We keep getting asked by joinery and sign shops for a CNC router that doesn't stand idle while somebody loads it. I want one with two cutting heads and two vacuum tables, each taking a 5 x 5 ft sheet (1,524 mm square) up to 50 mm thick. Mostly they cut the same part on both. Sometimes they load one table from the front while the other is cut, and now and then a 10 ft panel lies across both. Allow 200 kg a table. The customers already own ISO 30 holders, so 9 kW and 24,000 rpm a head, with five tools for each head changed automatically, up to 5 kg apiece. Rapids are 30 m/min over the sheet and 20 m/min up and down. Finished parts should be within 0.2 mm across a sheet.

It has to fit a bay 5 m wide and 5.5 m deep and weigh under 5 t, because that's what our crane lifts. On site there's 480 V three-phase, air at 6 bar, a 150 mm extraction hose for each head, and vacuum at 0.8 bar through 90 mm pipe. The control cabinet and vacuum pump stand separately and aren't your job. Anyone loading at the middle of a table needs an emergency stop within 1.2 m, at a height ISO 13850 allows.

We'll build about 30 a year, each to one customer's order. It should sell at around $150,000, so keep parts and hours under $85,000. We're a welding and sheet-metal shop with a small machine room: nothing here can mill a frame longer than 2 m, and the laser bed is 3 m long. I don't want to send big weldments out for machining.

---

I start with what moves. Two 5 ft sheets side by side need about 3.1 m of width, and something has to cover that at 30 m/min. One gantry travelling over fixed tables would save floor, but it would carry about 1.2 t of beam and heads back and forth above the person loading. A single 3.1 m table moving lengthwise sweeps over 6.2 m, and the bay is 5.5 m. So the bridge stands still and two tables, each 1,540 square, run under it separately. A stroke of 1,700 takes each table wholly past its spindle. The gap between tables is 30, and their tops are level for the 10 ft panel.

**One X drive for two heads**

Most work is the same part twice, so a bar ties the heads together at the tables' pitch of 1,570. Separate heads could cut different parts at once, but they would need a second long screw, servo and belt set. The cost limit decides for the bar. Its travel of 1,980 covers each table, and the two ranges overlap by 410 in the middle, so a long panel has no uncut strip.

At 30 m/min a screw of 50 lead turns at 600 rpm. With the nut at one buffer, about 2,970 hangs free to the far bearing. For a root of 43.5, fixed at the bearing and supported at the nut, whirling starts at 1.885e8 x 43.5 / 2,970² = 930 rpm, so I run at 65%. A 40 mm screw would whirl a fifth lower, near 740 rpm, and run at 81%, past the usual limit of 80%. The 50 mm screw it is, pushing the middle of the tie bar.

The X servo gives 14.3 Nm through a 22:56 belt: 0.9 x 2π x 14.3 x 2.55 / 0.05 = 4.1 kN. The heads with their spinning parts act like about 980 kg (an estimate). At 2 m/s² with 1 kN of cutting force they ask 3.0 kN.

Each table has a 40 mm screw of 25 lead and 6.4 Nm through 2:1, which is 2.9 kN rated and 8.7 kN peak. With the table fully forward about 2,030 of the screw hangs free, so it whirls at 1.885e8 x 34.5 / 2,030² = 1,580 rpm and runs at 1,200, or 76%. Table and load are about 485 kg, but screw, pulleys and rotor bring that to roughly 1,280 kg. Accelerating at 2 m/s² during a 1 kN cut therefore takes 3.6 kN, from the peak rating in short bursts.

Z has 7.2 Nm straight onto a 10 lead, 4.1 kN. It reaches 20 m/min at 2,000 rpm, exactly the motor's rated speed. About 55 kg hang on it. Two 25 bore air cylinders at 5 bar carry 2 x 412 mm² x 0.5 = 412 N of that, and the motor's brake holds the rest.

**A straight machine from frames nobody can mill**

The beam is a 400 x 500 x 12 box tube, 4,030 long. Two heads with their tie bar, about 4.2 kN, taken together at mid-span between risers 3,500 apart, sag it 4,200 x 3,500³ / (48 x 210,000 x 7.87e8) = 0.023 mm. The cutter works about 625 below the beam's middle, so twist matters as much. Slit open, the same tube would be nearly a thousand times softer in torsion, so the section stays closed, with diaphragms near the columns.

The base is S235 plate and box tube. Filling the four 200 x 300 ways with mineral casting would damp them, but at 180 x 280 inside and 2,400 long that adds about 1.1 t and takes the machine to 5.6 t. They stay hollow.

Rails need true seats, and sending a 4 m beam out for milling is what the brief rules out. I weld 50 x 15 bars on, tap them in place, and cast 4.5 mm of filled epoxy on top against a levelled master. The X and Y screw housings get the same bed. The bridge is squared on jack screws, 5 mm of resin is poured between its feet and the columns, and dowels bring it back to that place. Only the table frames, which are short enough, have their block seats milled after welding.

The guide blocks are spaced 490 by 760. If all 200 kg lands on a front corner, 740 ahead of their middle and 770 to the side, and the frame gives no help in twist, the nearest block takes 1,962 x (0.5 + 740/490) x (0.5 + 770/760) = 6.0 kN, and 0.6 kN of the table's own weight. The one behind it is lifted with 2.3 kN. That is light for size 35 rails, whose blocks are commonly rated at 40 kN or more.

**Holding sheets of any shape**

Separate suction pods would have to be set out for every job. Instead each table is a 25 mm aluminium plate with a 10 mm deep plenum full of studs. A sheet of porous MDF lies on the studs, seals on a gasket and pulls the work down through its face. At 0.8 bar each stud of the 75 mm grid carries 75² x 0.08 = 450 N. The machine skims the studs true to its own axes.

**Five tools that come to the spindle**

The heads have no Y motion, so they can't visit a rack behind the tables, and a rack on a table lengthens it and blocks long panels. Each head therefore carries five arms in a fan, and each arm swings a holder under the spindle. A parked 5 kg tool, its weight 210 out from the pivot, asks 10.3 Nm, and the arm itself about 0.8. A 32 bore cylinder pulls 415 N at 6 bar on a 35 mm lever, 14.5 Nm, or 13.3 at 5.5 bar, where the cycle is held. End locks keep parked arms up without air. To cut through a 50 mm board, a cutter must stand about 55 out of its nut. Its swing then comes down to about 95 above the bare table, which leaves some 25 over that board on 19 mm MDF. In the raised spindle the same cutter clears the empty ring by 8. But nut and cutter must pass down through the ring's 44 bore. An ER32 nut, 50 across, can't, and a steel tool slim and short enough weighs under 2 kg. Jaws that open wider than nut and cutter, and close on the holder's groove, must replace the ring.

**Making, wiring and building it**

At 30 a year nearly everything is sawn, laser-cut, folded or milled. The X screw's cover and the chain tray come in two lengths each for the laser bed. Head plates are 6061, to keep the moving mass down. The dust shroud is printed in PA12 and the forked duct rotationally moulded, as neither earns an injection mould. Servos, spindles, rails, screws, valves and cable chain are bought.

Cables enter at four coded sockets on the right column, and those for the tables run on through the base. Those for the heads climb inside the column into the beam and follow a chain to the left head; an arched conduit takes the right head's share on. Vacuum comes overhead, and each table's hose hangs in a free loop behind it.

The base is welded, stress-relieved, painted and levelled first. Then come the tables with their rails and drives, the bridge, the X drive, the heads, and last the services. Plugged hand holes lie where cables turn inside the frames. The duct fork comes off for a spindle change. Plates reamed together stay with their head as a matched set, so a spare cheek or carriage must be reamed on the machine.

**Check against the brief**

- Sheet size, 10 ft panel: met. The tables measure 3,110 across, and each spindle passes every edge of its own sheet.
- 50 mm thickness: met with cutters that stand 55 to 60 out of their nuts. Longer ones would strike the changer's ring and must be changed by hand.
- 200 kg a table: met by the sums above.
- 5 kg tools: missed. The arms can lift them, but they won't go through the rings as drawn.
- 9 kW, 24,000 rpm, ISO 30, five tools a head: met with ER25 holders. Any ER32 holders the customers own are missed until jaws replace the rings.
- 30 and 20 m/min: met, but Z has no speed in hand, and the tables' screws run at 76% of whirling.
- 0.2 mm across a sheet: to be tested. The beam's sag is a small part of it. Twist under the cutting force and the screws' lead errors and warming must be summed first.
- Loading during cutting: missed until it is guarded. The motion allows it, but the idle head and its parked tools cross above the rear 0.5 m of the table being loaded, and a running table passes a standing one at 30. There is no fence or scanner, and I won't release the machine until it comes with guards of its own that let one table be loaded safely while the other is cut, within the bay, the 5 t and the $85,000.
- Bay: met. The width is about 4.5 m with the chain at its end. Tables and hose spigots sweep 3.4 m, and the hose loops hang a little over a metre behind that.
- Under 5 t: met by estimate, about 4.5 t: base and bridge 3.1, tables 0.55, heads 0.4, the rest 0.45.
- Emergency stop: met. A button stands 0.92 m from the middle of each table's front edge, 790 above the floor, where ISO 13850 allows 600 to 1,700. Two more are behind the beam.
- 480 V, 6 bar, 150 mm extraction, 90 mm vacuum pipe: met. The cabinet's drives feed the 380 and 400 V motors, air may fall to 5.5 bar, and duct mouths and vacuum risers measure 150 and 90.
- $85,000: not costed. The single X drive, the resin beds and the sawn and laser-cut frame serve it. Parts and hours, guards included, must be priced before release.

design.py (build123d, millimetres) builds the pieces and their assembly, and ends with product, the parts list, where each made piece names the folder of its shop programs. Its other words: bodies: what moves as one, the first standing still; joins: how the copies of a body hold; joints: a tree, each at 0 in the pose drawn; stops: copies that meet at the end of a range; loops: pins that close a linkage; couples: gears, screws, belts and cables; cables: drawn only; order: each copy with the way it comes from, and how far; show: about six seconds of the product at work; bends: pressed aside as the other moves; carries: the load of its use; yearly: how many are made in a year; spec: the ratings, loads, sizes and flows of such a product; drives: what moves each axis; tools: tool points with their payload; tolerances: datums, sizes and fits that matter, by piece. Part 1 of 5:

FILE: design.py
"""CNC router with a fixed bridge, two moving vacuum tables and two heads, each with a five-arm tool changer."""

import math
from collections import defaultdict
from contextlib import contextmanager
from types import SimpleNamespace as Sizes

from build123d import *


UP, DOWN = Vector(0, 0, 1), Vector(0, 0, -1)
RIGHT, LEFT = Vector(1, 0, 0), Vector(-1, 0, 0)
BACK, FRONT = Vector(0, 1, 0), Vector(0, -1, 0)
ORIGIN = (0, 0, 0)


def pair(half, middle=0):
    return (middle - half, middle + half)


def widened(ends, by, shift=0):
    return (ends[0] - by + shift, ends[1] + by + shift)


def row(count, pitch, middle=0):
    return tuple(middle + pitch * (k - (count - 1) / 2) for k in range(count))


def grid(xs, ys, zs=0):
    """All points with these coordinates; each is a number or a tuple."""
    xs, ys, zs = (v if isinstance(v, tuple) else (v,) for v in (xs, ys, zs))
    return [(x, y, z) for x in xs for y in ys for z in zs]


# ---------------------------------------------------------------- standard sizes

PITCH = {3: 0.5, 4: 0.7, 5: 0.8, 6: 1, 8: 1.25, 10: 1.5, 12: 1.75, 16: 2, 24: 3}
TAP_DRILL = {3: 2.5, 4: 3.3, 5: 4.2, 6: 5, 8: 6.8, 10: 8.5, 12: 10.2, 16: 14, 24: 21}
CLEAR = {3: 3.4, 4: 4.5, 5: 5.5, 6: 6.6, 8: 9, 10: 11, 12: 13.5, 16: 17.5}
SINK = {5: 10, 6: 11, 8: 15, 10: 18, 12: 20}
CAP_HEAD = {3: (5.5, 2.5), 4: (7, 3), 5: (8.5, 4), 6: (10, 5), 8: (13, 6), 10: (16, 8), 12: (18, 10)}

# Profile rails and their blocks, ISO 12090 sizes 35 and 25
RAIL_35 = Sizes(wide=34, high=29, pitch=80, screw=8, sink=12, top=55, block=(70, 110), steel=80, under=7.5, holes=50, tap=12)
RAIL_25 = Sizes(wide=23, high=22, pitch=60, screw=6, sink=9, top=40, block=(48, 84), steel=58, under=5.5, holes=35, tap=9)

# Ball screws with DIN 69051 flanged nuts; bearings are sealed 7206 and 7203 pairs
SCREW_40 = Sizes(d=40, nut=(70, 86), flange=(100, 14), flats=75, circle=85, nut_screw=8, journal=30, end=25,
                 inner_ring=41, bearing=(62, 32), locknut=(45, 14), pitch=1.5, throat=52,
                 foot=45, crown=42, wide=140, thick=50, bolt=12, bolts=(pair(55), 25), sink=17,
                 cap=(78, 78, 8), cap_screw=6, cap_holes=(pair(28), pair(28)))
# The long X screw is stouter, against whirling; its ends are turned down to those of the 40 screw
SCREW_50 = Sizes(d=50, nut=(75, 102), flange=(110, 18), flats=85, circle=93, nut_screw=10)
SCREW_25 = Sizes(d=25, nut=(40, 50), flange=(62, 10), flats=48, circle=51, nut_screw=6, journal=17, end=14,
                 inner_ring=24.4, bearing=(40, 24), locknut=(28, 12), pitch=1, throat=34,
                 foot=32, crown=28, wide=132, thick=50, bolt=8, bolts=(pair(55), pair(14, 25)), sink=9,
                 cap=(54, 58, 6), cap_screw=5, cap_holes=(pair(19), pair(21)))
X_LEAD, Y_LEAD, Z_LEAD = 50, 25, 10
THREAD_GAP = 3  # from the end of a ball thread to its housing
LEAD_IN = 0.5  # chamfer at the mouth of each seat
BREAK = 0.3  # chamfer on cut edges that a hand meets
NIP = 0.2  # a bearing pair stands proud of its seat, so that the cap clamps it
STRETCH = 0.5  # play behind the far bearing of a long screw, for its locknut to tension it
FIT = 0.02  # a dowel's hole is reamed this much under where it is pressed in, and over where it slips
BED = 4.5  # resin under rails and bearing housings, cast against a levelled master, as no mill takes the frames
PORT_THREAD = (13.2, 1.34)  # G 1/4, ISO 228

# Past each end of the working travel a limit switch trips, and the drive brakes within the overrun (Y in 16, Z in 5); then comes a buffer
TRIP, OVERRUN, Z_OVERRUN = 2, 30, 12

# Servo flange, IEC 72 size 130 (110 spigot, 145 circle)
SERVO, SERVO_SPIGOT, SERVO_FLANGE, SERVO_SHAFT = 130, 110, 12, (22, 58)
SERVO_HOLES = pair(145 / 2 * math.cos(math.radians(45)))
SERVO_PLUGS, SERVO_PLUG = pair(14), 25
X_SERVO, Y_SERVO, Z_SERVO = 210, 180, 200  # lengths

# ---------------------------------------------------------------- base

FLOOR_GAP, DECK_Z, PLATE = 20, 420, 10
BASE_FRONT, BULKHEAD_Y = 690, 870
BASE_FOOT, BASE_TOP = 1405, 1285  # half widths
SKIRT_LEAN = math.atan((BASE_FOOT - BASE_TOP) / (DECK_Z - FLOOR_GAP))
SKIRT_LOW, SKIRT_THICK, SKIRT_INSET = 85, 8, 20
RIB_Y = row(3, 310, 1490)
TIE, TIE_LENGTH = (300, 400, 12), 3200
BRIDGE_Y = 2260  # middle of tie, columns and beam
COLUMN, COLUMN_TOP = (300, 400, 12), 1030
COLUMN_X = (TIE_LENGTH + COLUMN[0]) / 2
FLANGE, FLANGE_HOLES = 20, (pair(120), pair(170))
CHOCK, FLANGE_BORE, FLANGE_WASHER = 5, 26, 6  # the bridge can be shifted 5 each way on the columns
JACK_SCREWS, FLANGE_DOWELS = grid(0, FLANGE_HOLES[1]), grid(60, FLANGE_HOLES[1])
COLUMN_HOLES = (1832, row(3, 355, 485))
HAND_HOLE = 4.25 * IN  # for cabling, in the rear walls, closed by a 4 1/4 inch blanking grommet
TIE_HAND_Z, COLUMN_HAND, BEAM_HAND = 300, (1770, 260), (1640, -80)
RISER = (250, 250, 12)
LUG, LUG_LENGTH, LUG_X, LUG_HOLE = (120, 100, 12), 90, 1690, 55
FOOT_PLATE, FOOT_X, FOOT_BOSS = (120, 25), 1335, 60

TABLE_X = 785
WAY, WAY_X = (200, 300, 10), pair(380)  # each side of a table's middle
WAY_FRONT, WAY_LENGTH, WAY_MITRE, WAY_CAP = 400, 2400, 15, 6
WAY_Z = DECK_Z + WAY[1] / 2
END_PLATE = 12
PAD_BAR, BED_SHOULDER = (50, 15), 5  # a jig holds the bar straight, whatever the tube's bow, while it is packed and welded
PAD = PAD_BAR[1] + BED
Y_RAIL, Y_RAIL_MID = 2400, 1590
Y_TRAVEL = 1700

# A stop button faces the loader beside each table's outer front corner, outside its sweep and below its top
BUTTON_ARM, BUTTON_ARM_Y, BUTTON_ARM_Z = (335, 50, 25), 850, 652  # from the outer way, under the table's stiffener
BUTTON_BRACKET, BUTTON_TAB, BUTTON_GLANDS = 8, 76, pair(11)
FRONT_BUTTON_Y, FRONT_BUTTON_Z = 400, 790  # the back of its box
WAY_OUTSIDE = TABLE_X + WAY_X[1] + WAY[0] / 2

# ---------------------------------------------------------------- tables, about the middle of the frame's top

TABLE, TABLE_Y = 1540, 770
EDGE = (20, 72)
TOP, TOP_THICK = TABLE - 2 * EDGE[0], 25
PLENUM, PLENUM_DEPTH, PLENUM_CORNER = 1460, 10, 12
STUD, STUD_PITCH, STUDS = 20, 75, 19
GASKET, GASKET_PROUD, GASKET_LOOP, GASKET_CORNER = (6, 7.9), 2.4, 1480, 20  # a 6.35 cord, as its groove grips it
CROSS_TUBE, CROSS_LENGTH = (100, 50, 6), 1490
CROSS_Y = tuple(STUD_PITCH * k for k in (-8.5, -5.5, 4.5, 8.5))
TOP_SCREWS = tuple(STUD_PITCH * k for k in (-8.5, -3.5, 3.5, 8.5))
EDGE_SCREWS, EDGE_SCREW_Z = row(4, 450), 7.5
CORNER_SCREWS = (-30, 8)
SADDLE, SADDLE_Z = (100, 22), -30
SEAT_STOCK, BLOCK_SEAT, BRACKET_SEAT = 2, 112, 70  # all five seats are milled in one holding after welding
SADDLE_Y, SADDLE_LENGTH = (CROSS_Y[1] + CROSS_Y[2]) / 2, CROSS_Y[2] - CROSS_Y[1] - CROSS_TUBE[0]
NUT_BAR, NUT_BAR_Z = (150, 40), -50
Y_BLOCKS = (-275, 215)
STIFFENER, STIFFENER_X, STIFFENER_LENGTH, STIFFENER_MITRE, STIFFENER_CAP = (50, 80, 4), 605, 1290, 45, 3
FRAME_Z = DECK_Z + WAY[1] + PAD + RAIL_35.top - SADDLE_Z
MANIFOLD, MANIFOLD_FROM, MANIFOLD_LENGTH, MANIFOLD_Z = (114.3, 3), 190, 600, -165
PORT_X, PORT_Y, PORT = -1.5 * STUD_PITCH, CROSS_Y[2:], 52
SPIGOT, SPIGOT_LENGTH, CAP_SUNK, HOSE = (76.1, 3), 70, 6, 84  # for a 3 inch hose
SPIGOT_END = MANIFOLD_FROM + MANIFOLD_LENGTH - CAP_SUNK - MANIFOLD[1] + SPIGOT_LENGTH
STUB, STUB_LENGTH, STUB_PROUD = (50, 4), 130, 8
PORT_CORD, PORT_RECESS = 5, (64, 3.8)  # the O-ring lies round the stub, and the vacuum presses it on
TAB, TAB_X, TAB_Z, TAB_HOLES = 5, 732, -180, (-27, -3)
DOG_X, DOG_HOLES, DOG_Z, CLIP_X, CLIP_Z = -200, pair(15), -39, 345, -27
FRONT_HOLES, SIDE_HOLES = (pair(25, -575), -11), (-540, 325, 540)

# ---------------------------------------------------------------- bridge, about the middle of the beam

BEAM, BEAM_LENGTH, BEAM_Z = (400, 500, 12), 4030, 1475
BEAM_FACE, BEAM_TOP = -BEAM[0] / 2, BEAM[1] / 2
RISER_LENGTH = BEAM_Z - BEAM_TOP - COLUMN_TOP - 3 * FLANGE - CHOCK
DIAPHRAGMS, DIAPHRAGM_GAP = pair(1500), 20  # 100 inside the columns' inner faces, at arm's length from the ends
X_RAIL, X_RAIL_MID, X_RAIL_Z, X_PAD = 3970, 23, pair(200), 4020
X_RANGE = (-230, 1750)
HEAD_X = pair(TABLE_X, -745)
TIE_BAR, TIE_BAR_Z, TIE_BAR_HOLES = (40, 100), -75, (75, 115)
TIE_BAR_STEP, TIE_BAR_DOWELS = 20, pair(38)  # the bar lies in a step of the nut bracket
COVER_LENGTH, COVER_X, COVER_SCREWS, COVER_SCREW_Z = 1920, pair(960.5, 90), row(4, 600), 153
COVER_OUT, COVER_THICK = 128, 2
COVER_SLOT = 8  # long, under each screw's head: it takes up the scatter of the holes in the beam
REFERENCE_X, REFERENCE_Z, REFERENCE_PLATE = (-495, 730), -60, 2
CHAIN, CHAIN_LINK, CHAIN_RADIUS = (160, 56), 70, 152
CHAIN_LOOP, CHAIN_END, CHAIN_ANCHOR = -350, -72, 1550  # the first two from the left head
CHAIN_FOOT, CHAIN_SCREWS = 20, pair(28)
TRAY, TRAY_LENGTH, TRAY_X, TRAY_SCREWS = (174, 45, 2), 1800, pair(900, -200), row(3, 700)
TOP_BOX, TOP_BOX_X, TOP_BOX_SLOPE = (410, 210, 160), 1815, (120, 50)
LANES, LANE_X, LANE_HOLE = row(3, 55), 1665, 45  # cable ways up the right column
DRIVE_LANE_X, CABLE_HOLE, LEAD_HOLE = 1725, 50, 9
SPARE_HOLE, SPARE_HOLE_AT = 25, (-1715, BEAM_FACE, 90)  # a plugged cable way beside the left X bearing
X_LEAD_HOLES = tuple(zip(row(4, -20, 1570), row(4, 8, 50)))  # under the screw cover, opposite the hand hole
Y_LEAD_HOLES = (WAY_X[1] - WAY[0] / 2 - 20, pair(14))  # in the cross tie, beside each drive way
BUTTON, BUTTON_X, BUTTON_Z, BUTTON_HOLES = (68, 53), pair(1920), -150, pair(27)  # stop buttons on the rear face

# ---------------------------------------------------------------- screw drives of X and Y

BEARING_PAD, DOWELS = (20, 160, 60), pair(33)
SCREW_OUT = BEARING_PAD[0] + BED + SCREW_40.foot  # axis from the face that carries it
HOUSING_IN = 80  # inner face of the driven end's housing, from the motor plate
X_SPAN, Y_SPAN = 3715, 2170
X_SCREW_Z, Y_SCREW_Z = 20, 25  # above the middle of beam and way
BELT_CENTRES, BELT, BELT_AT = 170, (20, 2.6), 20  # HTD 8M-20 with carbon cords; X pulls 510 N, and 1530 N at peak
MOTOR_TEETH = 22
HUB, SET_SCREW_AT = (46, 14), 50
KEYS, KEY_LENGTH, KEY_AT = {22: (6, 6, 3.5), 25: (8, 7, 4)}, 32, 38  # DIN 6885 A: wide, high, sunk
MOTOR_PLATE, MOTOR_WINDOW = 15, 140
PLATE_HOLES, TENSION = (pair(45), pair(85)), 4  # about the motor; slots give the belt this much each way
PLATE_SLOTS = ((SINK[8], 9), (CLEAR[8], MOTOR_PLATE))  # wide, deep
# Teeth of the screw's pulley; guard and motor plate, with their middles from the screw's axis
X_GEAR = Sizes(screw=SCREW_50, teeth=56, guard=(304, 160, 85), guard_x=72, plate=(326, 200), plate_x=83)
Y_GEAR = Sizes(screw=SCREW_40, teeth=44, guard=(290, 130, 85), guard_x=78, plate=(320, 200), plate_x=86)
BRACKET = 55
Y_BRACKET_Y, Y_BRACKET_HOLES = -50, pair(50, -50)
Y_SCREW_X = WAY_X[1] - WAY[0] / 2 - SCREW_OUT
NUT_BAR_X = Y_SCREW_X + sum(Y_BRACKET_HOLES) / 2
X_BRACKET_X = sum(HEAD_X) / 2
STOP, STOP_HOLES, STOP_ABOVE = (50, 40, 50), pair(13), 75  # a rail stop passes under the X spacer and meets the guide block
BUFFER, BUFFER_HIGH = 50, 50  # a loaded table with its screw, pulleys and rotor brings 160 J at full speed: 14 of squeeze, 22 kN
STOP_REACH = OVERRUN + BUFFER + STOP[1] / 2
Y_SWEPT = widened((0, Y_TRAVEL), BRACKET / 2, TABLE_Y + Y_BRACKET_Y)  # by the nut bracket
X_SWEPT = widened(X_RANGE, BRACKET / 2, X_BRACKET_X)
Y_STOPS, X_STOPS = widened(Y_SWEPT, STOP_REACH), widened(X_SWEPT, STOP_REACH)
Y_SWITCHES, X_SWITCHES, SWITCH_BELOW = widened(Y_SWEPT, TRIP), widened(X_SWEPT, TRIP), 42
X_SWITCH_Z = X_SCREW_Z + STOP_ABOVE  # above the nut's steel flange, so that only the bracket trips the limit switches
SWITCH, SWITCH_HOLES, SWITCH_SEAT, SWITCH_LEAD = (45, 20), pair(10), 12, 45

# ---------------------------------------------------------------- heads, about the spindle axis at the beam's middle height

CARRIAGE, CARRIAGE_Z, CARRIAGE_Y = (440, 25), (-285, 385), 200
X_SPACER, X_BLOCKS = (60, 70), pair(100)
X_PLATE, X_PLATE_Z = (330, 25), (-240, 345)
WEB, WEB_X, WEB_Z, WEB_SCREWS = (25, 125), 152.5, (-240, 310), (-135, -30, 100, 275)
WEB_DOWELS, WEB_DOWEL_SUNK = pair(200), 16  # reamed through plate and web once they are squared and screwed tight
LINE_BRACKET, LINE_SHIELD = Sizes(reach=195, high=27, z=152), Sizes(reach=160, high=95, z=-78)  # on the right head's outer web
SIDE_SHEET, SIDE_FOOT, SIDE_SCREWS = 3, 70, (-55, -30)
GREASE_X, GREASE_OFF = 195, 7  # the X nut's grease line runs behind both on stand-off clips, and stops short of the X motor plate
X_PLATE_Y = CARRIAGE_Y + CARRIAGE[1] + WEB[1]
SPINDLE_Y = BRIDGE_Y + BEAM_FACE - PAD - RAIL_35.top - X_SPACER[0] - X_PLATE[1] - X_PLATE_Y
RAIL_STOP = X_RAIL_MID - X_RAIL / 2 - STOP[1] / 2 - 3
Z_TRAVEL = 310  # brings a cutter that stands only 21 out of its nut down to the table
Z_ENDS = widened((-Z_TRAVEL, 0), Z_OVERRUN)
Z_RAIL, Z_RAIL_MID, Z_RAIL_X, Z_BLOCKS = 660, 50, pair(95), (95, 310)
Z_SPACER = (50, 25, 290)
Z_PLATE, Z_PLATE_Z = (260, 25), (-135, 355)
Z_PLATE_Y = CARRIAGE_Y - RAIL_25.top - Z_SPACER[1] - Z_PLATE[1]
Z_SCREW_Y = CARRIAGE_Y - SCREW_25.foot
Z_HOUSING_Z, Z_BRACKET = 235, 40
Z_BUFFER, Z_BUFFERS = (25, 30), pair(45)  # a pair takes 32 J in 7 of squeeze, of the 14 that the nut's screws leave
Z_BRACKET_Z = Z_HOUSING_Z - Z_BUFFER[1] - Z_OVERRUN - Z_BRACKET
TAIL, TAIL_SEAT, TAIL_BEARING, TAIL_PLAY = SCREW_25.thick, 18, 12, 0.02  # the 6203 floats in its seat
TAIL_Z = Z_BRACKET_Z - Z_TRAVEL - Z_OVERRUN - Z_BUFFER[1] - TAIL
TAIL_BEARING_Z = TAIL_Z + TAIL - TAIL_SEAT + 2
COUPLING, COUPLING_Z = (50, 66), 310
Z_MOUNT, Z_MOUNT_HOLES, Z_MOUNT_DOWELS = (240, 140, 20), (-105, -80, 80, 105), pair(66)
Z_SWITCH_X = 132  # the switches sense the steel of the guide blocks beside them
Z_SWITCHES = widened((Z_BLOCKS[0] - Z_TRAVEL, Z_BLOCKS[1]), RAIL_25.steel / 2 + TRIP)
BALANCE_X, BALANCE_Z, BALANCE_FOOT, BALANCE_HOLES = 172, -100, (60, 55, 25), pair(22)
BALANCE_STROKE, BALANCE_TIP, BALANCE_THREAD = 400, 50, 22  # ISO 6432, 25 bore: drawn in, the rod's tip stands 50 from the shoulder
BALANCE_CAP, BALANCE_PISTON = 25, 16
# A receiver between the webs takes the 0.26 l that a down stroke drives out of the balance cylinders: 5 bar rise to 6
RECEIVER, RECEIVER_Y, RECEIVER_Z, RECEIVER_STRAP = 100, -54, (-130, 170), 5
RECEIVER_HOLES, RECEIVER_OUTLET, BALANCE_INLET = widened(RECEIVER_Z, 35), (-62, RECEIVER_Y, 120), (20, 0, 28)
SPINDLE, SPINDLE_Z, NOSE, NOSE_Z, TIP_Z = 144, (-130, 290), 100, -225, -340
SPINDLE_BACK, SPINDLE_HOLES, SPINDLE_PLUG = 75, (pair(50), (-80, 130)), (92, 45, 225)
TRAM, TRAM_Z, TRAM_HOLES = 210, (-125, 175), (pair(90), (-100, 20, 150))
TRAM_DOWELS = grid(TRAM_HOLES[0], 0, -40)  # reamed through both plates once the spindle is trammed
HOOD, HOOD_SCREWS, SHROUD, SHROUD_X, SHROUD_Y = 8, (-110, -40, 40, 110), 80, 185, (-115, 85)
BRUSH_Z = Z_PLATE_Z[0] - HOOD - SHROUD
BRUSH, BRUSH_BAND = (1.2, BRUSH_Z - TIP_Z), (2.5, 14)  # closed all round, and down to the cutter's tip
BRUSH_SCREWS = ((-50, SHROUD_Y[0], FRONT), (50, SHROUD_Y[0], FRONT), (-SHROUD_X, -52, LEFT), (SHROUD_X, -52, RIGHT), (0, SHROUD_Y[1], BACK))
SHROUD_SCREWS = grid(pair(40), -92) + grid(pair(88), 22)
DUCT_X, DUCT_Y, DUCT_LEG, DUCT_MOUTH, DUCT_WALL = 130, -60, (100, 2), 150, 4
FORK_Z, FORK_RISE, FORK_COLLAR, FORK_SPIGOT, FORK_WALL = 410, 215, 80, 25, 3
FORK_SCREW_Z, RIVET_NUT = -12, (7, 8)  # the fork comes off for a change of spindle
FORK_PLAY = 0.7  # all round each moulded spigot; a turn of foam tape seals it
STAY, STAY_SCREWS = 6, (-110, -70, 70, 110)
CHEEK, CHEEK_SCREWS, CHEEK_DOWELS = 10, (-140, 20, 130, 290), (-200, 240)
SHIELD, SHIELD_Y, SHIELD_Z = (580, 5), (-450, 50), (-330, -110)
SHIELD_POSTS = ((-130, 15), (-280, -140))
SHIELD_POST = SHIELD[0] / 2 - SHIELD[1] - CARRIAGE[0] / 2 - CHEEK

# Flange of an ISO 30 tool holder, ISO 7388-1, with its V-groove; heights are from the gauge line
HOLDER_FLANGE, HOLDER_FLANGE_Z, HOLDER_MOUTH = 50, (-19.1, -3.2), -58
HOLDER_GROOVE = Sizes(z=-11.1, root=44.3, floor=3.75, mouth=7)

# Tool changer: each station lies about its arm's pivot, x away from the spindle
FAN = row(5, 16)
PIVOT_R, PIVOT_Z, SWING = 180, -170, 90
CRANK, EYE_Z, PIN = 35, 240, 8
BARREL, BARREL_BORE, BARREL_ROD, BARREL_PORTS = 34, 32, 12, (-26, -137)
CHANGER_STROKE = 2 * CRANK + 5  # parked, the piston is caught by its end lock; swung in, the arm lies on its stop
REEDS, REED = (-46, -116), (7, 22)
ARM_STOP, ARM_STOP_Z, ARM_STOP_THROW = (12, 17), -90, 1  # an eccentric, which centres the ring under the spindle
ARM, ARM_BEND = (20, 12), 85
ARM_STOP_X = -(ARM[0] + ARM_STOP[0]) / 2
RING, RING_BORE, RING_OUT, RING_SLOT, RING_SCREW = (82, 24), 44, 200, 5, 33
RING_EDGE, RING_SEAT, RING_LEAD_IN, RING_PLAY = 3, (HOLDER_FLANGE + 0.2, 16), (2, 4), 0.4
# Three sprung balls bear on the lower edge of the holder's groove and draw it onto its seat: 40 N in, 55 N out
PLUNGERS, PLUNGER_R, PLUNGER_Z, PLUNGER = row(3, 120, 180), 25.3, -2, 14
CHANGE_Z = PIVOT_Z - RING_OUT + RING[1] / 2 - RING_SEAT[1] - HOLDER_FLANGE_Z[0] - NOSE_Z  # of the slide, with the flange seated
POST, POST_X, POST_TOP, POST_SCREWS, POST_DOWELS = 12, (-24, 15), 270, (-3, 26), (-17, 40)
SHOULDER, WASHER = 16, 1.6
POST_FACE = ARM[1] / 2 + WASHER
RACK, RACK_Y, RACK_SCREWS, RACK_DOWELS = 12, (-185, -122), (-163, -144), (-177, -130)
RACK_Z = PIVOT_Z + POST_TOP
VALVES_Y, VALVES_HOLES, VALVE_PITCH = -135, pair(46), 16
JUNCTION, JUNCTION_AT, JUNCTION_HOLES = (110, 30, 22), (-160, 39), pair(48)  # gathers the reed switches, inside the left cheek

# Service shelf behind each head
SHELF, SHELF_Z, SHELF_BACK = (300, 8), 500, 945
SHELF_SCREWS = (pair(60), (295, 325))
CHAIN_Y = BRIDGE_Y - SPINDLE_Y
HEAD_BOX, HEAD_BOX_AT = (130, 125, 50), (-62, 870)
GLANDS, GLANDS_USED, BOARD_Y = grid(row(5, 24), -45) + grid(row(4, 24), -26), (9, 7), 18
OUTRIGGER, OUTRIGGER_Y, OUTRIGGER_SCREWS = 5, 870, ((75, 130), pair(30))
REGULATOR_X, LUBRICATOR_X, ISLAND_HOLES = 360, 255, (142, 238)
RELEASE_X, RELEASE_HOLES = 190, pair(17)
ISLAND_VALVES, ISLAND_SWITCH_X, LEFT_LUBRICATOR = row(3, 22, 95), 210, (-120, 570)
HANGER_X, HANGER_HOLES, CONDUIT, CONDUIT_Z = (100, -125), pair(40), 50, 455

# ---------------------------------------------------------------- services

SHEET, LIP = 1.5, 20  # folded covers
CORNER_GAP, FOAM, FOAM_FITTED = 0.2, 3, 2  # the electrical boxes have welded corners and stand on foam gaskets
BOARD, BOARD_HOLES, BOARD_POST = (110, 70, 1.6), (pair(50), pair(30)), 12
SENSOR_SOCKETS, TRUNK_SOCKET = grid(row(8, 11), -28) + grid((6, 32), 1), (-25, 27, 0)
VALVE_SOCKETS, MANIFOLD_SOCKET = grid((3, 14), 28), (32, 28, 0)
COLUMN_BOX, COLUMN_BOX_AT, COLUMN_BOX_SCREWS, PANEL = (570, 460, 150), (1905, 905), 5, 8
PANEL_SCREWS, EARTH_STUD = (pair(90, 1770), (720, 990)), (1770, 720)
LANE_Z, X_DRIVE_Z, Y_DRIVE_X, Y_DRIVE_Z, TIE_RUN_Z = 900, 930, 1800, (860, 790), (140, 220)
PLUGS, PLUG_Z = row(4, 65, 2045), 745
PLUG_HOLES = (pair(16), pair(51.5))  # size 16B bulkhead housing to EN 175301-801: four M4 at 32 x 103
COLUMN_BOARD_AT, PANEL_GLANDS = (2080, 1040), grid(row(5, 32, 2028), 850)
PIPE, PIPE_SOCKET = (90, 4), 50
BOOM_X, BOOM_Y, BOOM_Z, DROP_X, PIPE_FOOT = 1780, 2950, 2265, 845, 400
SWEEP, ELBOW = 130, 56
VACUUM_PORT, VACUUM_SWITCH = (70, 0, -35), 55  # on the table's side of each valve
PIPE_ARM, PIPE_CLAMP, PIPE_ARM_Z = 40, 60, (560, 1550)


# ================================================================ features

STAND = (Align.CENTER, Align.CENTER, Align.MIN)


def at(point, z=UP, x=None):
    return Plane(origin=point, x_dir=x, z_dir=z).location


def spread(middles, half):
    return tuple(v for middle in middles for v in pair(half, middle))


def block(xs, ys, zs, mode=Mode.ADD):
    with Locations((sum(xs) / 2, sum(ys) / 2, sum(zs) / 2)):
        Box(*(abs(b - a) for a, b in (xs, ys, zs)), mode=mode)


def bosses(d, points, way, length, mode=Mode.ADD):
    with Locations(*[at(p, way) for p in points]):
        Cylinder(d / 2, length, align=STAND, mode=mode)


def holes(d, points, way, depth):
    bosses(d, points, way, depth, Mode.SUBTRACT)


def tapped(m, points, way, depth):
    """Blind threads, drilled three pitches deeper."""
    holes(m, points, way, depth)
    holes(TAP_DRILL[m], points, way, depth + 3 * PITCH[m])


def counterbored(m, points, way, through, sink=None):
    holes(CLEAR[m], points, way, through)
    holes(SINK[m], points, way, sink or m + 1)


def seat(d, mouth, depth):
    """A bore down the z axis with its lead-in."""
    holes(d, [(0, 0, mouth)], DOWN, depth)
    with Locations(at((0, 0, mouth), DOWN)):
        Cone(d / 2 + LEAD_IN, d / 2, LEAD_IN, align=STAND, mode=Mode.SUBTRACT)


def break_edges(piece, across=Axis.Z):
    """Chamfers the cut edges on both faces of a plate, or at both ends of a tube."""
    faces = piece.faces().filter_by(across).sort_by(across)
    chamfer(faces[0].edges() + faces[-1].edges(), BREAK)


def brush_edges(piece, thick):
    """Chamfers a folded sheet where its narrow cut faces meet its skin."""
    cut = [face for face in piece.faces() if 2 * face.area < thick * face.outer_wire().length]
    skin = [edge for face in piece.faces() if face not in cut for edge in face.edges()]
    chamfer([edge for face in cut for edge in face.edges() if edge in skin], BREAK)


def turned(*steps, mode=Mode.ADD):
    """Cylinders (d, from, to) on the z axis."""
    for d, z0, z1 in steps:
        bosses(d, [(0, 0, z0)], UP, z1 - z0, mode)


def outline(corners, radius=0):
    with BuildSketch() as sketch:
        Polygon(*corners, align=None)
        if radius:
            fillet(sketch.vertices(), radius)
    return sketch.sketch


def mirrored(corners):
    return corners + [(-x, y) for x, y in reversed(corners)]


def rounded(wide, high, radius, wall=0):
    with BuildSketch() as sketch:
        RectangleRounded(wide, high, radius)
        if wall:
            RectangleRounded(wide - 2 * wall, high - 2 * wall, radius - wall, mode=Mode.SUBTRACT)
    return sketch.sketch


def hollow_section(wide, high, wall):
    return rounded(wide, high, 2 * wall, wall)


def hexagon(flats):
    with BuildSketch() as sketch:
        RegularPolygon(flats / 2, 6, major_radius=False)
    return sketch.sketch


def folded(corners, thick, radius):
    """Section of a folded sheet: the corners trace one face, the metal lies on their left."""
    points = [Vector(*c) for c in corners]
    lefts = [UP.cross(b - a).normalized() for a, b in zip(points, points[1:])]
    sides = list(zip(lefts[:1] + lefts, lefts + lefts[-1:]))
    others = [p + (a + b) * (thick / (1 + a.dot(b))) for p, (a, b) in zip(points, sides)]
    with BuildSketch() as sketch:
        Polygon(*[(p.X, p.Y) for p in points + others[::-1]], align=None)
        for near, far, (a, b) in list(zip(points, others, sides))[1:-1]:
            inside, outside = (far, near) if a.cross(b).Z > 0 else (near, far)
            fillet(sketch.vertices().sort_by_distance(inside)[0], radius)
            fillet(sketch.vertices().sort_by_distance(outside)[0], radius + thick)
    return sketch.sketch


def mitre(y, angle, way):
    """Saws the end that points along way, so that its top overhangs."""
    normal = way * math.cos(math.radians(angle)) + DOWN * math.sin(math.radians(angle))
    split(bisect_by=Plane(origin=(0, y, 0), z_dir=normal), keep=Keep.BOTTOM)


def on_mitre(point, angle, way):
    return at(point, way * math.cos(math.radians(angle)) + DOWN * math.sin(math.radians(angle)), RIGHT)


def rail_holes(size, length, middle=0):
    return row((length - 40) // size.pitch + 1, size.pitch, middle)


def lip_holes(size, z=0, count=2):
    return grid(row(count, (size[0] - 50) / (count - 1)), pair(size[1] / 2 + LIP - 9), z)


# ================================================================ base


def base_half(z):
    return BASE_FOOT - (z - FLOOR_GAP) * math.tan(SKIRT_LEAN)


def base_section(low, high, inset=0):
    return outline(mirrored([(base_half(low) - inset, 0), (base_half(high) - inset, high - low)]))


def make_front_skirt():
    with BuildPart() as piece:
        extrude(base_section(FLOOR_GAP, DECK_Z), PLATE)
        break_edges(piece)
    return piece.part


def make_bulkhead():
    with BuildPart() as piece:
        extrude(base_section(FLOOR_GAP, DECK_Z - PLATE), PLATE)
        break_edges(piece)
    return piece.part


def make_base_rib():
    with BuildPart() as piece:
        extrude(base_section(SKIRT_LOW, DECK_Z - PLATE, SKIRT_INSET), PLATE)
        holes(160, grid(row(3, TABLE_X), 160), UP, PLATE)
        break_edges(piece)
    return piece.part


def make_side_skirt():
    length = BRIDGE_Y - TIE[0] / 2 - BULKHEAD_Y - PLATE
    with BuildPart() as piece:
        block(pair(length / 2), (0, 336), (0, SKIRT_THICK))
        break_edges(piece)
    return piece.part


def make_deck():
    with BuildPart() as piece:
        block(pair(BASE_TOP), (0, BRIDGE_Y - TIE[0] / 2 - BASE_FRONT - PLATE), (0, PLATE))
        break_edges(piece)
    return piece.part


def y_lead_holes(z):
    return grid(pair(TABLE_X, Y_LEAD_HOLES[0]), Y_LEAD_HOLES[1], z)


def make_cross_tie():
    wide, high, wall = TIE
    under_ways = pair(TABLE_X, WAY_X[1])
    with BuildPart() as piece:
        extrude(Plane.YZ * hollow_section(*TIE), TIE_LENGTH / 2, both=True)
        holes(CABLE_HOLE, grid(under_ways, 0, high / 2), DOWN, wall)
        holes(LEAD_HOLE, y_lead_holes(high / 2), DOWN, wall)
        holes(HAND_HOLE, grid(under_ways, wide / 2, TIE_HAND_Z - FLOOR_GAP - high / 2), FRONT, wall)
    return piece.part


def column(side):
    x, heights = COLUMN_HOLES
    with BuildPart() as piece:
        extrude(hollow_section(*COLUMN), COLUMN_TOP - FLOOR_GAP)
        break_edges(piece)
        holes(12, [(side.X * (x - COLUMN_X), -COLUMN[1] / 2, z - FLOOR_GAP) for z in heights], BACK, COLUMN[2])
    return piece.part


def make_left_column():
    return column(LEFT)


def panel_ways():
    """Cable holes (x, z, d) from the right column into its box."""
    return ([(LANE_X, LANE_Z + lane, LANE_HOLE) for lane in LANES] + [(DRIVE_LANE_X, X_DRIVE_Z, CABLE_HOLE)]
            + [(Y_DRIVE_X, z, CABLE_HOLE) for z in Y_DRIVE_Z])


def make_right_column():
    wide, deep, wall = COLUMN
    with BuildPart() as piece:
        add(column(RIGHT))
        holes(CABLE_HOLE, [(-wide / 2, 0, z - FLOOR_GAP) for z in TIE_RUN_Z], RIGHT, wall)
        for x, z, d in panel_ways() + grid(*PANEL_SCREWS, 8) + grid(*EARTH_STUD, 8) + grid(*COLUMN_HAND, HAND_HOLE):
            holes(d, [(x - COLUMN_X, deep / 2, z - FLOOR_GAP)], FRONT, wall)
    return piece.part


def column_flange(deep, thick=FLANGE):
    with BuildPart() as piece:
        extrude(rounded(COLUMN[0], deep, 10), thick)
        extrude(rounded(220, 200, 15), thick, mode=Mode.SUBTRACT)
    return piece.part


def make_column_cap():
    with BuildPart() as piece:
        add(column_flange(COLUMN[1]))
        holes(16, grid(*FLANGE_HOLES), UP, FLANGE)
        holes(10 - FIT, FLANGE_DOWELS, UP, FLANGE)
    return piece.part


def make_riser_foot():
    with BuildPart() as piece:
        add(column_flange(COLUMN[1]))
        holes(FLANGE_BORE, grid(*FLANGE_HOLES) + FLANGE_DOWELS, UP, FLANGE)
        holes(16, JACK_SCREWS, UP, FLANGE)
    return piece.part


def make_bridge_chock():
    """Poured round the waxed dowels once the bridge stands level and square on its jack screws, so that it always goes back there."""
    with BuildPart() as piece:
        add(column_flange(COLUMN[1], CHOCK))
        bosses(FLANGE_BORE, FLANGE_DOWELS, UP, CHOCK + FLANGE)
        holes(10, FLANGE_DOWELS, UP, FLANGE)
        holes(FLANGE_BORE, grid(*FLANGE_HOLES) + JACK_SCREWS, UP, CHOCK)
    return piece.part


def make_riser_head():
    with BuildPart() as piece:
        add(column_flange(COLUMN[1] - 60))
        break_edges(piece)
    return piece.part


def make_riser():
    with BuildPart() as piece:
        extrude(hollow_section(*RISER), RISER_LENGTH)
    return piece.part


def make_foot_lug():
    with BuildPart() as piece:
        extrude(Plane.XZ * hollow_section(*LUG), LUG_LENGTH)
        holes(26, [(0, -LUG_HOLE, -LUG[1] / 2)], UP, LUG[2])
    return piece.part


def make_foot_boss():
    with BuildPart() as piece:
        Box(FOOT_BOSS, FOOT_BOSS, FOOT_PLATE[1], align=STAND)
        holes(24, [ORIGIN], UP, FOOT_PLATE[1])
    return piece.part


def make_foot_plate():
    with BuildPart() as piece:
        block(pair(FOOT_PLATE[0] / 2), pair((BULKHEAD_Y - BASE_FRONT - PLATE) / 2), (0, FOOT_PLATE[1]))
        holes(24, [ORIGIN], UP, FOOT_PLATE[1])
    return piece.part


def make_way():
    with BuildPart() as piece:
        extrude(Plane.XZ.offset(-WAY_LENGTH) * hollow_section(*WAY), WAY_LENGTH + 100)
        mitre(0, WAY_MITRE, FRONT)
    return piece.part


def make_drive_way():
    wide, high, wall = WAY
    switches = tuple(y - WAY_FRONT for y in Y_SWITCHES)
    with BuildPart() as piece:
        add(make_way())
        holes(4, grid(-wide / 2, spread(switches, SWITCH_HOLES[1]), Y_SCREW_Z - SWITCH_BELOW), RIGHT, wall)
        holes(CABLE_HOLE, [(0, BRIDGE_Y - WAY_FRONT, -high / 2)], UP, wall)
    return piece.part


def mitre_cap(section, angle, thick):
    with BuildPart() as piece:
        extrude(rounded(section[0], section[1] / math.cos(math.radians(angle)) - 2 * thick, 1.5 * section[2]), thick)
    return piece.part


def make_way_cap():
    with BuildPart() as piece:
        add(mitre_cap(WAY, WAY_MITRE, WAY_CAP))
        break_edges(piece)
    return piece.part


def end_plate(section, motor=None):
    """Closes a box section; a servo passes through the window at motor."""
    with BuildPart() as piece:
        extrude(rounded(section[0], section[1], 2 * section[2]), END_PLATE)
        break_edges(piece)
        if motor:
            extrude(Pos(*motor) * rounded(MOTOR_WINDOW, MOTOR_WINDOW, 8), END_PLATE, mode=Mode.SUBTRACT)
            holes(8, [Vector(p) + Vector(*motor) for p in grid(*PLATE_HOLES)], UP, END_PLATE)
    return piece.part


def make_way_end():  # with a vent for welding
    with BuildPart() as piece:
        add(end_plate(WAY))
        holes(14, [ORIGIN], UP, END_PLATE)
    return piece.part


def make_way_motor_end():
    return end_plate(WAY, (BELT_CENTRES - SCREW_OUT - WAY[0] / 2, -Y_SCREW_Z))


def rail_pad(length, rail, middle=0, stop=None):
    wide, thick = PAD_BAR
    with BuildPart() as piece:
        block(pair(length / 2), pair(wide / 2), (0, thick))
        holes(RAIL_35.screw, grid(rail_holes(RAIL_35, rail, middle), 0), UP, thick)
        if stop:
            holes(8, grid(stop, STOP_HOLES), UP, thick)
    return piece.part


def make_rail_bed(length):
    """Takes its seat and its reference shoulder from the master."""
    with BuildPart() as piece:
        block(pair(length / 2), pair(PAD_BAR[0] / 2), (-BED, 0))
        block(pair(length / 2), (-PAD_BAR[0] / 2, -RAIL_35.wide / 2), (0, BED_SHOULDER))
        holes(CLEAR[RAIL_35.screw], grid(rail_holes(RAIL_35, length), 0), DOWN, BED)
    return piece.part


def make_y_rail_pad():
    return rail_pad(Y_RAIL, Y_RAIL)


def make_pipe_arm():
    length = BOOM_Y - PIPE_CLAMP - BRIDGE_Y - COLUMN[1] / 2
    with BuildPart() as piece:
        block(pair(PIPE_ARM / 2), (0, length), pair(PIPE_ARM / 2))
        tapped(10, [(0, length, 0)], FRONT, 20)
    return piece.part


def make_button_arm():
    length, wide, thick = BUTTON_ARM
    with BuildPart() as piece:
        block((0, length), pair(wide / 2), pair(thick / 2))
    return piece.part


def button_seat(side):
    """Where the stop button sits on its bracket, whose inner face lies on x = 0."""
    return at((side.X * (BUTTON_TAB - BUTTON[0] / 2), FRONT_BUTTON_Y, FRONT_BUTTON_Z), FRONT, UP)


def button_bracket(side, brushed):
    """Rises from the arm's end and runs forward beside the table; its front end is folded outward for the button."""
    thick, land, neck = BUTTON_BRACKET, 10, 60
    low, top = pair(BUTTON[0] / 2, FRONT_BUTTON_Z)
    front, back = pair(BUTTON_ARM[1] / 2 + land, BUTTON_ARM_Y)
    foot = BUTTON_ARM_Z - BUTTON_ARM[2] / 2 - land
    nose = FRONT_BUTTON_Y - 2 * land
    flank = [(nose, top), (nose, low), (front - neck, low), (front, low - neck), (front, foot), (back, foot), (back, top - neck), (back - neck, top)]
    trace = [(0, back), (0, FRONT_BUTTON_Y), (side.X * BUTTON_TAB, FRONT_BUTTON_Y)]

    def on_tab(points):
        return [(button_seat(side) * Pos(p)).position for p in points]

    with BuildPart() as piece:
        extrude(Pos(0, 0, foot) * folded(trace if side == RIGHT else trace[::-1], thick, 1.25 * thick), top - foot, UP)
        extrude(Plane.YZ * outline(flank, land), BUTTON_TAB, both=True, mode=Mode.INTERSECT)
        fillet(piece.edges().filter_by(Axis.Y).group_by(Axis(ORIGIN, side))[-1], 5)
        if brushed:
            brush_edges(piece, thick)
        holes(4, on_tab(grid(BUTTON_HOLES, 0)), BACK, thick)
        holes(12, on_tab(grid(0, BUTTON_GLANDS)), BACK, thick)
    return piece.part


def make_left_button_bracket(brushed=True):
    return button_bracket(LEFT, brushed)


def make_right_button_bracket(brushed=True):
    return button_bracket(RIGHT, brushed)


def tube(size, length):
    with BuildPart() as piece:
        turned((size[0], 0, length))
        turned((size[0] - 2 * size[1], 0, length), mode=Mode.SUBTRACT)
    return piece.part


def make_vacuum_riser():
    return tube(PIPE, BOOM_Z - SWEEP - PIPE_FOOT)


def make_vacuum_boom():
    return tube(PIPE, BOOM_X - SWEEP - DROP_X - ELBOW)


# ================================================================ bridge


def make_beam():
    wall = BEAM[2]
    ways = grid(LANE_X, LANES, BEAM_TOP)
    with BuildPart() as piece:
        extrude(Plane.YZ * hollow_section(*BEAM), BEAM_LENGTH / 2, both=True)
        # Front: screw cover, switches and their leads
        holes(5, [(x + dx, BEAM_FACE, COVER_SCREW_Z) for x in COVER_X for dx in COVER_SCREWS], BACK, wall)
        holes(4, grid(spread(X_SWITCHES, SWITCH_HOLES[1]), BEAM_FACE, X_SWITCH_Z), BACK, wall)
        holes(4, grid(REFERENCE_X, BEAM_FACE, pair(SWITCH_HOLES[1], REFERENCE_Z)), BACK, wall)
        holes(LEAD_HOLE, [(x, BEAM_FACE, z) for x, z in X_LEAD_HOLES], BACK, wall)
        holes(SPARE_HOLE, [SPARE_HOLE_AT], BACK, wall)
        # Rear: hand hole and stop buttons
        holes(HAND_HOLE, [(BEAM_HAND[0], -BEAM_FACE, BEAM_HAND[1])], FRONT, wall)
        holes(4, grid(spread(BUTTON_X, BUTTON_HOLES[1]), -BEAM_FACE, BUTTON_Z), FRONT, wall)
        # Top: chain trays, chain anchor, box and cable ways
        holes(6, [(x + dx, 0, BEAM_TOP) for x in TRAY_X for dx in TRAY_SCREWS], DOWN, wall)
        holes(6, grid(CHAIN_ANCHOR - CHAIN_FOOT, CHAIN_SCREWS, BEAM_TOP), DOWN, wall)
        holes(5, [Vector(p) + RIGHT * TOP_BOX_X for p in lip_holes(TOP_BOX, BEAM_TOP)], DOWN, wall)
        holes(LANE_HOLE, ways, DOWN, BEAM[1])
        holes(CABLE_HOLE, [(DRIVE_LANE_X, 0, -BEAM_TOP)], UP, wall)
    return piece.part


def make_diaphragm():
    """One of four quarters, each pushed into its own corner of the beam, clear of the corner's radius and the tube's seam."""
    wide, high = (side / 2 - BEAM[2] - DIAPHRAGM_GAP / 2 for side in BEAM[:2])
    clip, toe = 20, 40
    with BuildPart() as piece:
        extrude(outline([(clip, 0), (wide, 0), (wide, toe), (toe, high), (0, high), (0, clip)]), PLATE / 2, both=True)
    return piece.part


def make_beam_end():
    return end_plate(BEAM)


def make_beam_motor_end():
    return end_plate(BEAM, (BELT_CENTRES - SCREW_OUT + BEAM_FACE, X_SCREW_Z))


def make_x_rail_pad():
    return rail_pad(X_PAD, X_RAIL, X_RAIL_MID, RAIL_STOP)


def make_screw_cover():  # in two lengths, to suit the laser's table
    thick, front = COVER_THICK, -COVER_OUT
    section = folded([(front + 7, -12), (front, 55), (front, 133), (0, 133), (0, 164)], thick, thick)
    with BuildPart() as piece:
        extrude(Plane.YZ * section, COVER_LENGTH / 2, both=True)
        with BuildSketch(Plane.XZ), Locations(*grid(COVER_SCREWS, COVER_SCREW_Z)):
            SlotOverall(COVER_SLOT, CLEAR[5])
        extrude(amount=thick, mode=Mode.SUBTRACT)
    return piece.part


def make_switch_bracket():
    corners = [(-28, -62), (130, -62), (130, -32), (22, -32), (22, 30), (-28, 30)]
    with BuildPart() as piece:
        extrude(outline(corners, 4), REFERENCE_PLATE / 2, both=True)
        holes(CLEAR[4], grid(0, SWITCH_HOLES, -REFERENCE_PLATE / 2), UP, REFERENCE_PLATE)
    return piece.part

def make_chain_tray(dressed=True):  # in two lengths, to suit the laser's table
    wide, high, thick = TRAY
    section = folded([(-wide / 2, high), (-wide / 2, 0), (wide / 2, 0), (wide / 2, high)], thick, thick)
    with BuildPart() as piece:
        extrude(Plane.YZ * section, TRAY_LENGTH / 2, both=True)
        if dressed:
            chamfer(piece.edges().filter_by(Axis.X).group_by(Axis.Z)[-1], BREAK)
        holes(CLEAR[6], grid(TRAY_SCREWS, 0) + grid(CHAIN_ANCHOR - CHAIN_FOOT - TRAY_X[1], CHAIN_SCREWS), UP, thick)
    return piece.part


def box_cover(size, brushed, slope=None):
    """A folded box, open below, with a lip on two sides. With a slope, the left end is a short roof over an opening."""
    x, y, high = size[0] / 2, size[1] / 2, size[2]
    bend = 2 * SHEET
    sides = [(y + LIP, SHEET), (y, SHEET), (y, high), (-y, high), (-y, SHEET), (-y - LIP, SHEET)]
    left = [(slope[0] - x, high), (-x, high - slope[1])] if slope else [(-x, high), (-x, 0.5)]
    with BuildPart() as piece:
        extrude(Plane.YZ * folded(sides, SHEET, SHEET), x - bend, both=True)
        if slope:
            knee = slope[0] - x + bend
            notch = [(-x, high - slope[1] - 2 * bend), (knee, high - 2 * bend), (knee, high), (-x, high)]
            extrude(Plane.XZ * outline(notch), y, both=True, mode=Mode.SUBTRACT)
        if brushed:
            brush_edges(piece, SHEET)
        with BuildPart() as ends:
            extrude(Plane.XZ * folded([(x, 0.5), (x, high), *left], SHEET, SHEET), y - bend - SHEET, both=True)
            if brushed:
                brush_edges(ends, SHEET)
        holes(CLEAR[5], lip_holes(size), UP, SHEET)
    return piece.part


def make_top_box(brushed=True):
    return box_cover(TOP_BOX, brushed, TOP_BOX_SLOPE)


def sealed_box(size, screws=2):
    """A folded box whose walls meet edge to edge; the corners and their bend reliefs are welded shut."""
    x, y, high = size[0] / 2, size[1] / 2, size[2]
    bend = 2 * SHEET
    sides = [(y + LIP, SHEET), (y, SHEET), (y, high), (-y, high), (-y, SHEET), (-y - LIP, SHEET)]
    with BuildPart() as piece:
        extrude(Plane.YZ * folded(sides, SHEET, SHEET), x - bend, both=True)
        extrude(Plane.XZ * folded([(x, 0), (x, high), (-x, high), (-x, 0)], SHEET, SHEET), y - bend - SHEET, both=True)
        for side in (-1, 1):
            block(pair(x - SHEET - CORNER_GAP), (side * y, side * (y - SHEET)), (bend, high - bend))
            block((side * x, side * (x - SHEET)), pair(y - SHEET - CORNER_GAP), (0, high - bend))
        holes(CLEAR[5], lip_holes(size, 0, screws), UP, SHEET)
    return piece.part


def box_gasket(size, screws=2):
    with BuildPart() as piece:
        extrude(rounded(size[0] + 10, size[1] + 2 * LIP, 5), FOAM)
        extrude(rounded(size[0] - 14, size[1] - 10, 3), FOAM, mode=Mode.SUBTRACT)
        holes(CLEAR[5], lip_holes(size, 0, screws), UP, FOAM)
    return piece.part


def make_column_box(brushed=True):
    with BuildPart() as piece:
        add(sealed_box(COLUMN_BOX, COLUMN_BOX_SCREWS))
        if brushed:
            lips = piece.edges().filter_by(Axis.X).group_by(Axis.Y)
            chamfer(lips[0] + lips[-1], BREAK)
    return piece.part


def make_column_gasket():
    return box_gasket(COLUMN_BOX, COLUMN_BOX_SCREWS)


def on_panel(x, z, out=0):
    """A point of the machine's x and z, on the column box's panel."""
    return (COLUMN_BOX_AT[0] - x, z - COLUMN_BOX_AT[1], out)


def make_plug_panel():
    with BuildPart() as piece:
        extrude(rounded(COLUMN_BOX[0] + 10, COLUMN_BOX[1] + 2 * LIP, 5), PANEL)
        break_edges(piece)
        holes(5, lip_holes(COLUMN_BOX, 0, COLUMN_BOX_SCREWS), UP, PANEL)
        for x, z, d in panel_ways() + grid(*PANEL_SCREWS, CLEAR[8]) + grid(*EARTH_STUD, CLEAR[8]):
            holes(d, [on_panel(x, z)], UP, PANEL)
        for x in PLUGS:  # cut-outs for size 16B heavy connectors
            extrude(Pos(on_panel(x, PLUG_Z)) * rounded(36, 86, 3), PANEL, mode=Mode.SUBTRACT)
            holes(4, [on_panel(x + dx, PLUG_Z + dz) for dx, dz, _ in grid(*PLUG_HOLES)], UP, PANEL)
        holes(12, [on_panel(x, z) for x, z, _ in PANEL_GLANDS], UP, PANEL)
        holes(4.2, [Vector(on_panel(*COLUMN_BOARD_AT)) + p for p in grid(*BOARD_HOLES)], UP, PANEL)
    return piece.part


def make_distribution_board():
    with BuildPart() as piece:
        Box(*BOARD, align=STAND)
        holes(3.2, grid(*BOARD_HOLES), UP, BOARD[2])
    return piece.part


# ================================================================ screw drives: z along the screw, x toward what carries it


def bearing_pad(thick, bolt, dowel):
    _, wide, length = BEARING_PAD
    with BuildPart() as piece:
        block((0, thick), pair(wide / 2), pair(length / 2))
        holes(bolt, grid(0, SCREW_40.bolts[0]), RIGHT, thick)
        holes(dowel, grid(0, DOWELS), RIGHT, thick)
    return piece.part


def make_bearing_pad():
    return bearing_pad(BEARING_PAD[0], SCREW_40.bolt, 8 - FIT)


def make_housing_bed():
    """Cast against a master that rides on the finished rails."""
    return bearing_pad(BED, CLEAR[SCREW_40.bolt], 8)


def housing(size, seat_depth, play=0, nip=0):
    thick = size.thick
    with BuildPart() as piece:
        block((-size.crown, size.foot), pair(size.wide / 2), (0, thick - nip))
        turned((size.throat, 0, thick), mode=Mode.SUBTRACT)
        seat(size.bearing[0] + play, thick - nip, seat_depth - nip)
        counterbored(size.bolt, grid(-size.crown, *size.bolts), RIGHT, size.crown + size.foot, size.sink)
        holes(8 + FIT, grid(size.foot, DOWELS, thick / 2), LEFT, 13)
    return piece.part


def make_bearing_housing():
    size = SCREW_40
    with BuildPart() as piece:
        add(housing(size, size.bearing[1], nip=NIP))
        tapped(size.cap_screw, grid(*size.cap_holes, size.thick - NIP), DOWN, 14)
    return piece.part


def bearing_cap(size):
    with BuildPart() as piece:
        extrude(rounded(*size.cap[:2], 6), size.cap[2])
        holes(size.locknut[0] + 1, [ORIGIN], UP, size.cap[2])  # a gap seal round the locknut keeps chips off the bearing's own seal
        holes(CLEAR[size.cap_screw], grid(*size.cap_holes), UP, size.cap[2])
    return piece.part


def make_bearing_cap():
    return bearing_cap(SCREW_40)


def nut_holes(size, z=0):
    # The four holes at 45 degrees of a DIN 69051 flange; its others stay empty and are left out
    sides = pair(size.circle / 2 * math.cos(math.radians(45)))
    return grid(sides, sides, z)


def nut_seat(size, thick):
    """The bore and threads for a ball nut, whose flange lies on the face at z = thick."""
    seat(size.nut[0], thick, thick)
    tapped(size.nut_screw, nut_holes(size, thick), DOWN, 2 * size.nut_screw + 3)


def make_y_nut_bracket():
    top = FRAME_Z + NUT_BAR_Z - WAY_Z - Y_SCREW_Z
    with BuildPart() as piece:
        block((-145, SCREW_40.foot), (-55, top), (0, BRACKET))
        nut_seat(SCREW_40, BRACKET)
        tapped(10, grid(Y_BRACKET_HOLES, top, pair(15, BRACKET / 2)), FRONT, 24)
    return piece.part


def make_x_nut_bracket():
    bar, step = TIE_BAR_Z - X_SCREW_Z, TIE_BAR_STEP - SCREW_40.foot
    with BuildPart() as piece:
        block(pair(SCREW_40.foot), (bar - TIE_BAR[1] / 2, STOP_ABOVE + BUFFER / 2), (0, BRACKET))
        block((-SCREW_40.foot, step), pair(TIE_BAR[1] / 2, bar), (0, BRACKET), Mode.SUBTRACT)
        nut_seat(SCREW_50, BRACKET)
        tapped(10, grid(step, pair(25, bar), pair(15, BRACKET / 2)), RIGHT, 24)
        holes(10 - FIT, [(step, bar + z, BRACKET / 2) for z in TIE_BAR_DOWELS], RIGHT, 25)
    return piece.part


def motor_plate(gear):
    with BuildPart() as piece:
        extrude(Pos(gear.plate_x - BELT_CENTRES, 0) * rounded(*gear.plate, 10), MOTOR_PLATE)
        holes(SERVO_SPIGOT, [ORIGIN], UP, MOTOR_PLATE)
        holes(36, [(-BELT_CENTRES, 0, 0)], UP, MOTOR_PLATE)
        holes(8, grid(SERVO_HOLES, SERVO_HOLES), UP, MOTOR_PLATE)
        for wide, depth in PLATE_SLOTS:
            with BuildSketch(Plane.XY.offset(MOTOR_PLATE)), Locations(*grid(*PLATE_HOLES)):
                SlotCenterToCenter(2 * TENSION, wide)
            extrude(amount=-depth, mode=Mode.SUBTRACT)
        holes(5, [Vector(p) + RIGHT * (gear.guard_x - BELT_CENTRES) for p in lip_holes(gear.guard)], UP, MOTOR_PLATE)
    return piece.part


def make_motor_plate():
    return motor_plate(Y_GEAR)


def make_x_motor_plate():
    return motor_plate(X_GEAR)


def make_belt_guard(brushed=True):
    return box_cover(Y_GEAR.guard, brushed)


def make_x_belt_guard(brushed=True):
    return box_cover(X_GEAR.guard, brushed)


def make_stop_block():
    with BuildPart() as piece:
        Box(*STOP, align=STAND)
        holes(CLEAR[8], grid(STOP_HOLES, 0), UP, STOP[2])
    return piece.part


def make_buffer_block():
    with BuildPart() as piece:
        Box(*STOP[:2], BUFFER_HIGH + BUFFER / 2, align=STAND)
        tapped(10, [(0, STOP[1] / 2, BUFFER_HIGH)], FRONT, 13)
    return piece.part


# ================================================================ tables


def make_cross_tube():
    with BuildPart() as piece:
        extrude(Plane.YZ * hollow_section(*CROSS_TUBE), CROSS_LENGTH / 2, both=True)
        holes(6, grid(TOP_SCREWS, 0, CROSS_TUBE[1] / 2), DOWN, CROSS_TUBE[2])
    return piece.part


def make_port_tube():
    wide, high, wall = CROSS_TUBE
    with BuildPart() as piece:
        add(make_cross_tube())
        holes(STUB[0], [(PORT_X, 0, high / 2)], DOWN, high)
        holes(6, [(side * (TAB_X + x), -wide / 2, 0) for side in (-1, 1) for x in TAB_HOLES], BACK, wall)
    return piece.part


def make_saddle():
    half = RAIL_35.holes / 2
    with BuildPart() as piece:
        block(pair(SADDLE[0] / 2), pair(SADDLE_LENGTH / 2, SADDLE_Y), (0, SADDLE[1]))
        for y in Y_BLOCKS:
            block(pair(SADDLE[0] / 2), pair(BLOCK_SEAT / 2, y), (0, SEAT_STOCK), Mode.SUBTRACT)
        holes(CLEAR[8], grid(pair(half), spread(Y_BLOCKS, half)), UP, SADDLE[1])
    return piece.part


def nut_bar_holes(z=0):
    return grid(tuple(Y_SCREW_X + x for x in Y_BRACKET_HOLES), pair(15, Y_BRACKET_Y), z)


def make_nut_bar():
    with BuildPart() as piece:
        block(pair(NUT_BAR[0] / 2, NUT_BAR_X), pair(SADDLE_LENGTH / 2, SADDLE_Y), (0, NUT_BAR[1]))
        block(pair(NUT_BAR[0] / 2, NUT_BAR_X), pair(BRACKET_SEAT / 2, Y_BRACKET_Y), (0, SEAT_STOCK), Mode.SUBTRACT)
        holes(CLEAR[10], nut_bar_holes(), UP, NUT_BAR[1])
    return piece.part


def make_stiffener():
    with BuildPart() as piece:
        extrude(Plane.XZ * hollow_section(*STIFFENER), STIFFENER_LENGTH / 2 + 60, both=True)
        for way in (FRONT, BACK):
            mitre(way.Y * STIFFENER_LENGTH / 2, STIFFENER_MITRE, way)
    return piece.part


def make_stiffener_cap():
    with BuildPart() as piece:
        add(mitre_cap(STIFFENER, STIFFENER_MITRE, STIFFENER_CAP))
        holes(14, [ORIGIN], UP, STIFFENER_CAP)  # vents the tube
    return piece.part


def make_manifold():
    d, wall = MANIFOLD
    with BuildPart() as piece:
        bosses(d, [ORIGIN], BACK, MANIFOLD_LENGTH)
        holes(d - 2 * wall, [ORIGIN], BACK, MANIFOLD_LENGTH)
        holes(STUB[0], [(0, y - MANIFOLD_FROM, 0) for y in PORT_Y], UP, d)
    return piece.part


def make_manifold_cap():
    with BuildPart() as piece:
        turned((MANIFOLD[0] - 2 * MANIFOLD[1] - 0.3, 0, MANIFOLD[1]))
    return piece.part


def make_manifold_end():
    with BuildPart() as piece:
        add(make_manifold_cap())
        holes(SPIGOT[0] + 0.3, [ORIGIN], UP, MANIFOLD[1])
    return piece.part


def make_hose_spigot():
    return tube(SPIGOT, SPIGOT_LENGTH)


def make_port_stub():
    return tube(STUB, STUB_LENGTH)


def gasket_loop():
    return rounded(GASKET_LOOP + GASKET[0], GASKET_LOOP + GASKET[0], GASKET_CORNER + GASKET[0] / 2, GASKET[0])


def make_grid_top():
    """The studs carry a full-size sheet of porous MDF, which seals on the gasket and draws work of any size down through its face.
    The machine skims the studs and the rim true to its own axes."""
    floor = TOP_THICK - PLENUM_DEPTH
    with BuildPart() as piece:
        Box(TOP, TOP, TOP_THICK, align=STAND)
        extrude(Pos(0, 0, floor) * rounded(PLENUM, PLENUM, PLENUM_CORNER), PLENUM_DEPTH, mode=Mode.SUBTRACT)
        extrude(Pos(0, 0, TOP_THICK) * gasket_loop(), GASKET_PROUD - GASKET[1], mode=Mode.SUBTRACT)
        counterbored(6, grid(TOP_SCREWS, CROSS_Y, floor), DOWN, floor)
        holes(PORT, grid(PORT_X, PORT_Y), UP, floor)
        holes(PORT_RECESS[0], grid(PORT_X, PORT_Y), UP, PORT_RECESS[1])
        for way in (LEFT, RIGHT, FRONT, BACK):
            tapped(6, [way * (TOP / 2) + UP.cross(way) * s + UP * EDGE_SCREW_Z for s in EDGE_SCREWS], -way, 14)
        with Locations((0, 0, floor)), GridLocations(STUD_PITCH, STUD_PITCH, STUDS, STUDS):
            Box(STUD, STUD, PLENUM_DEPTH, align=STAND)
    return piece.part
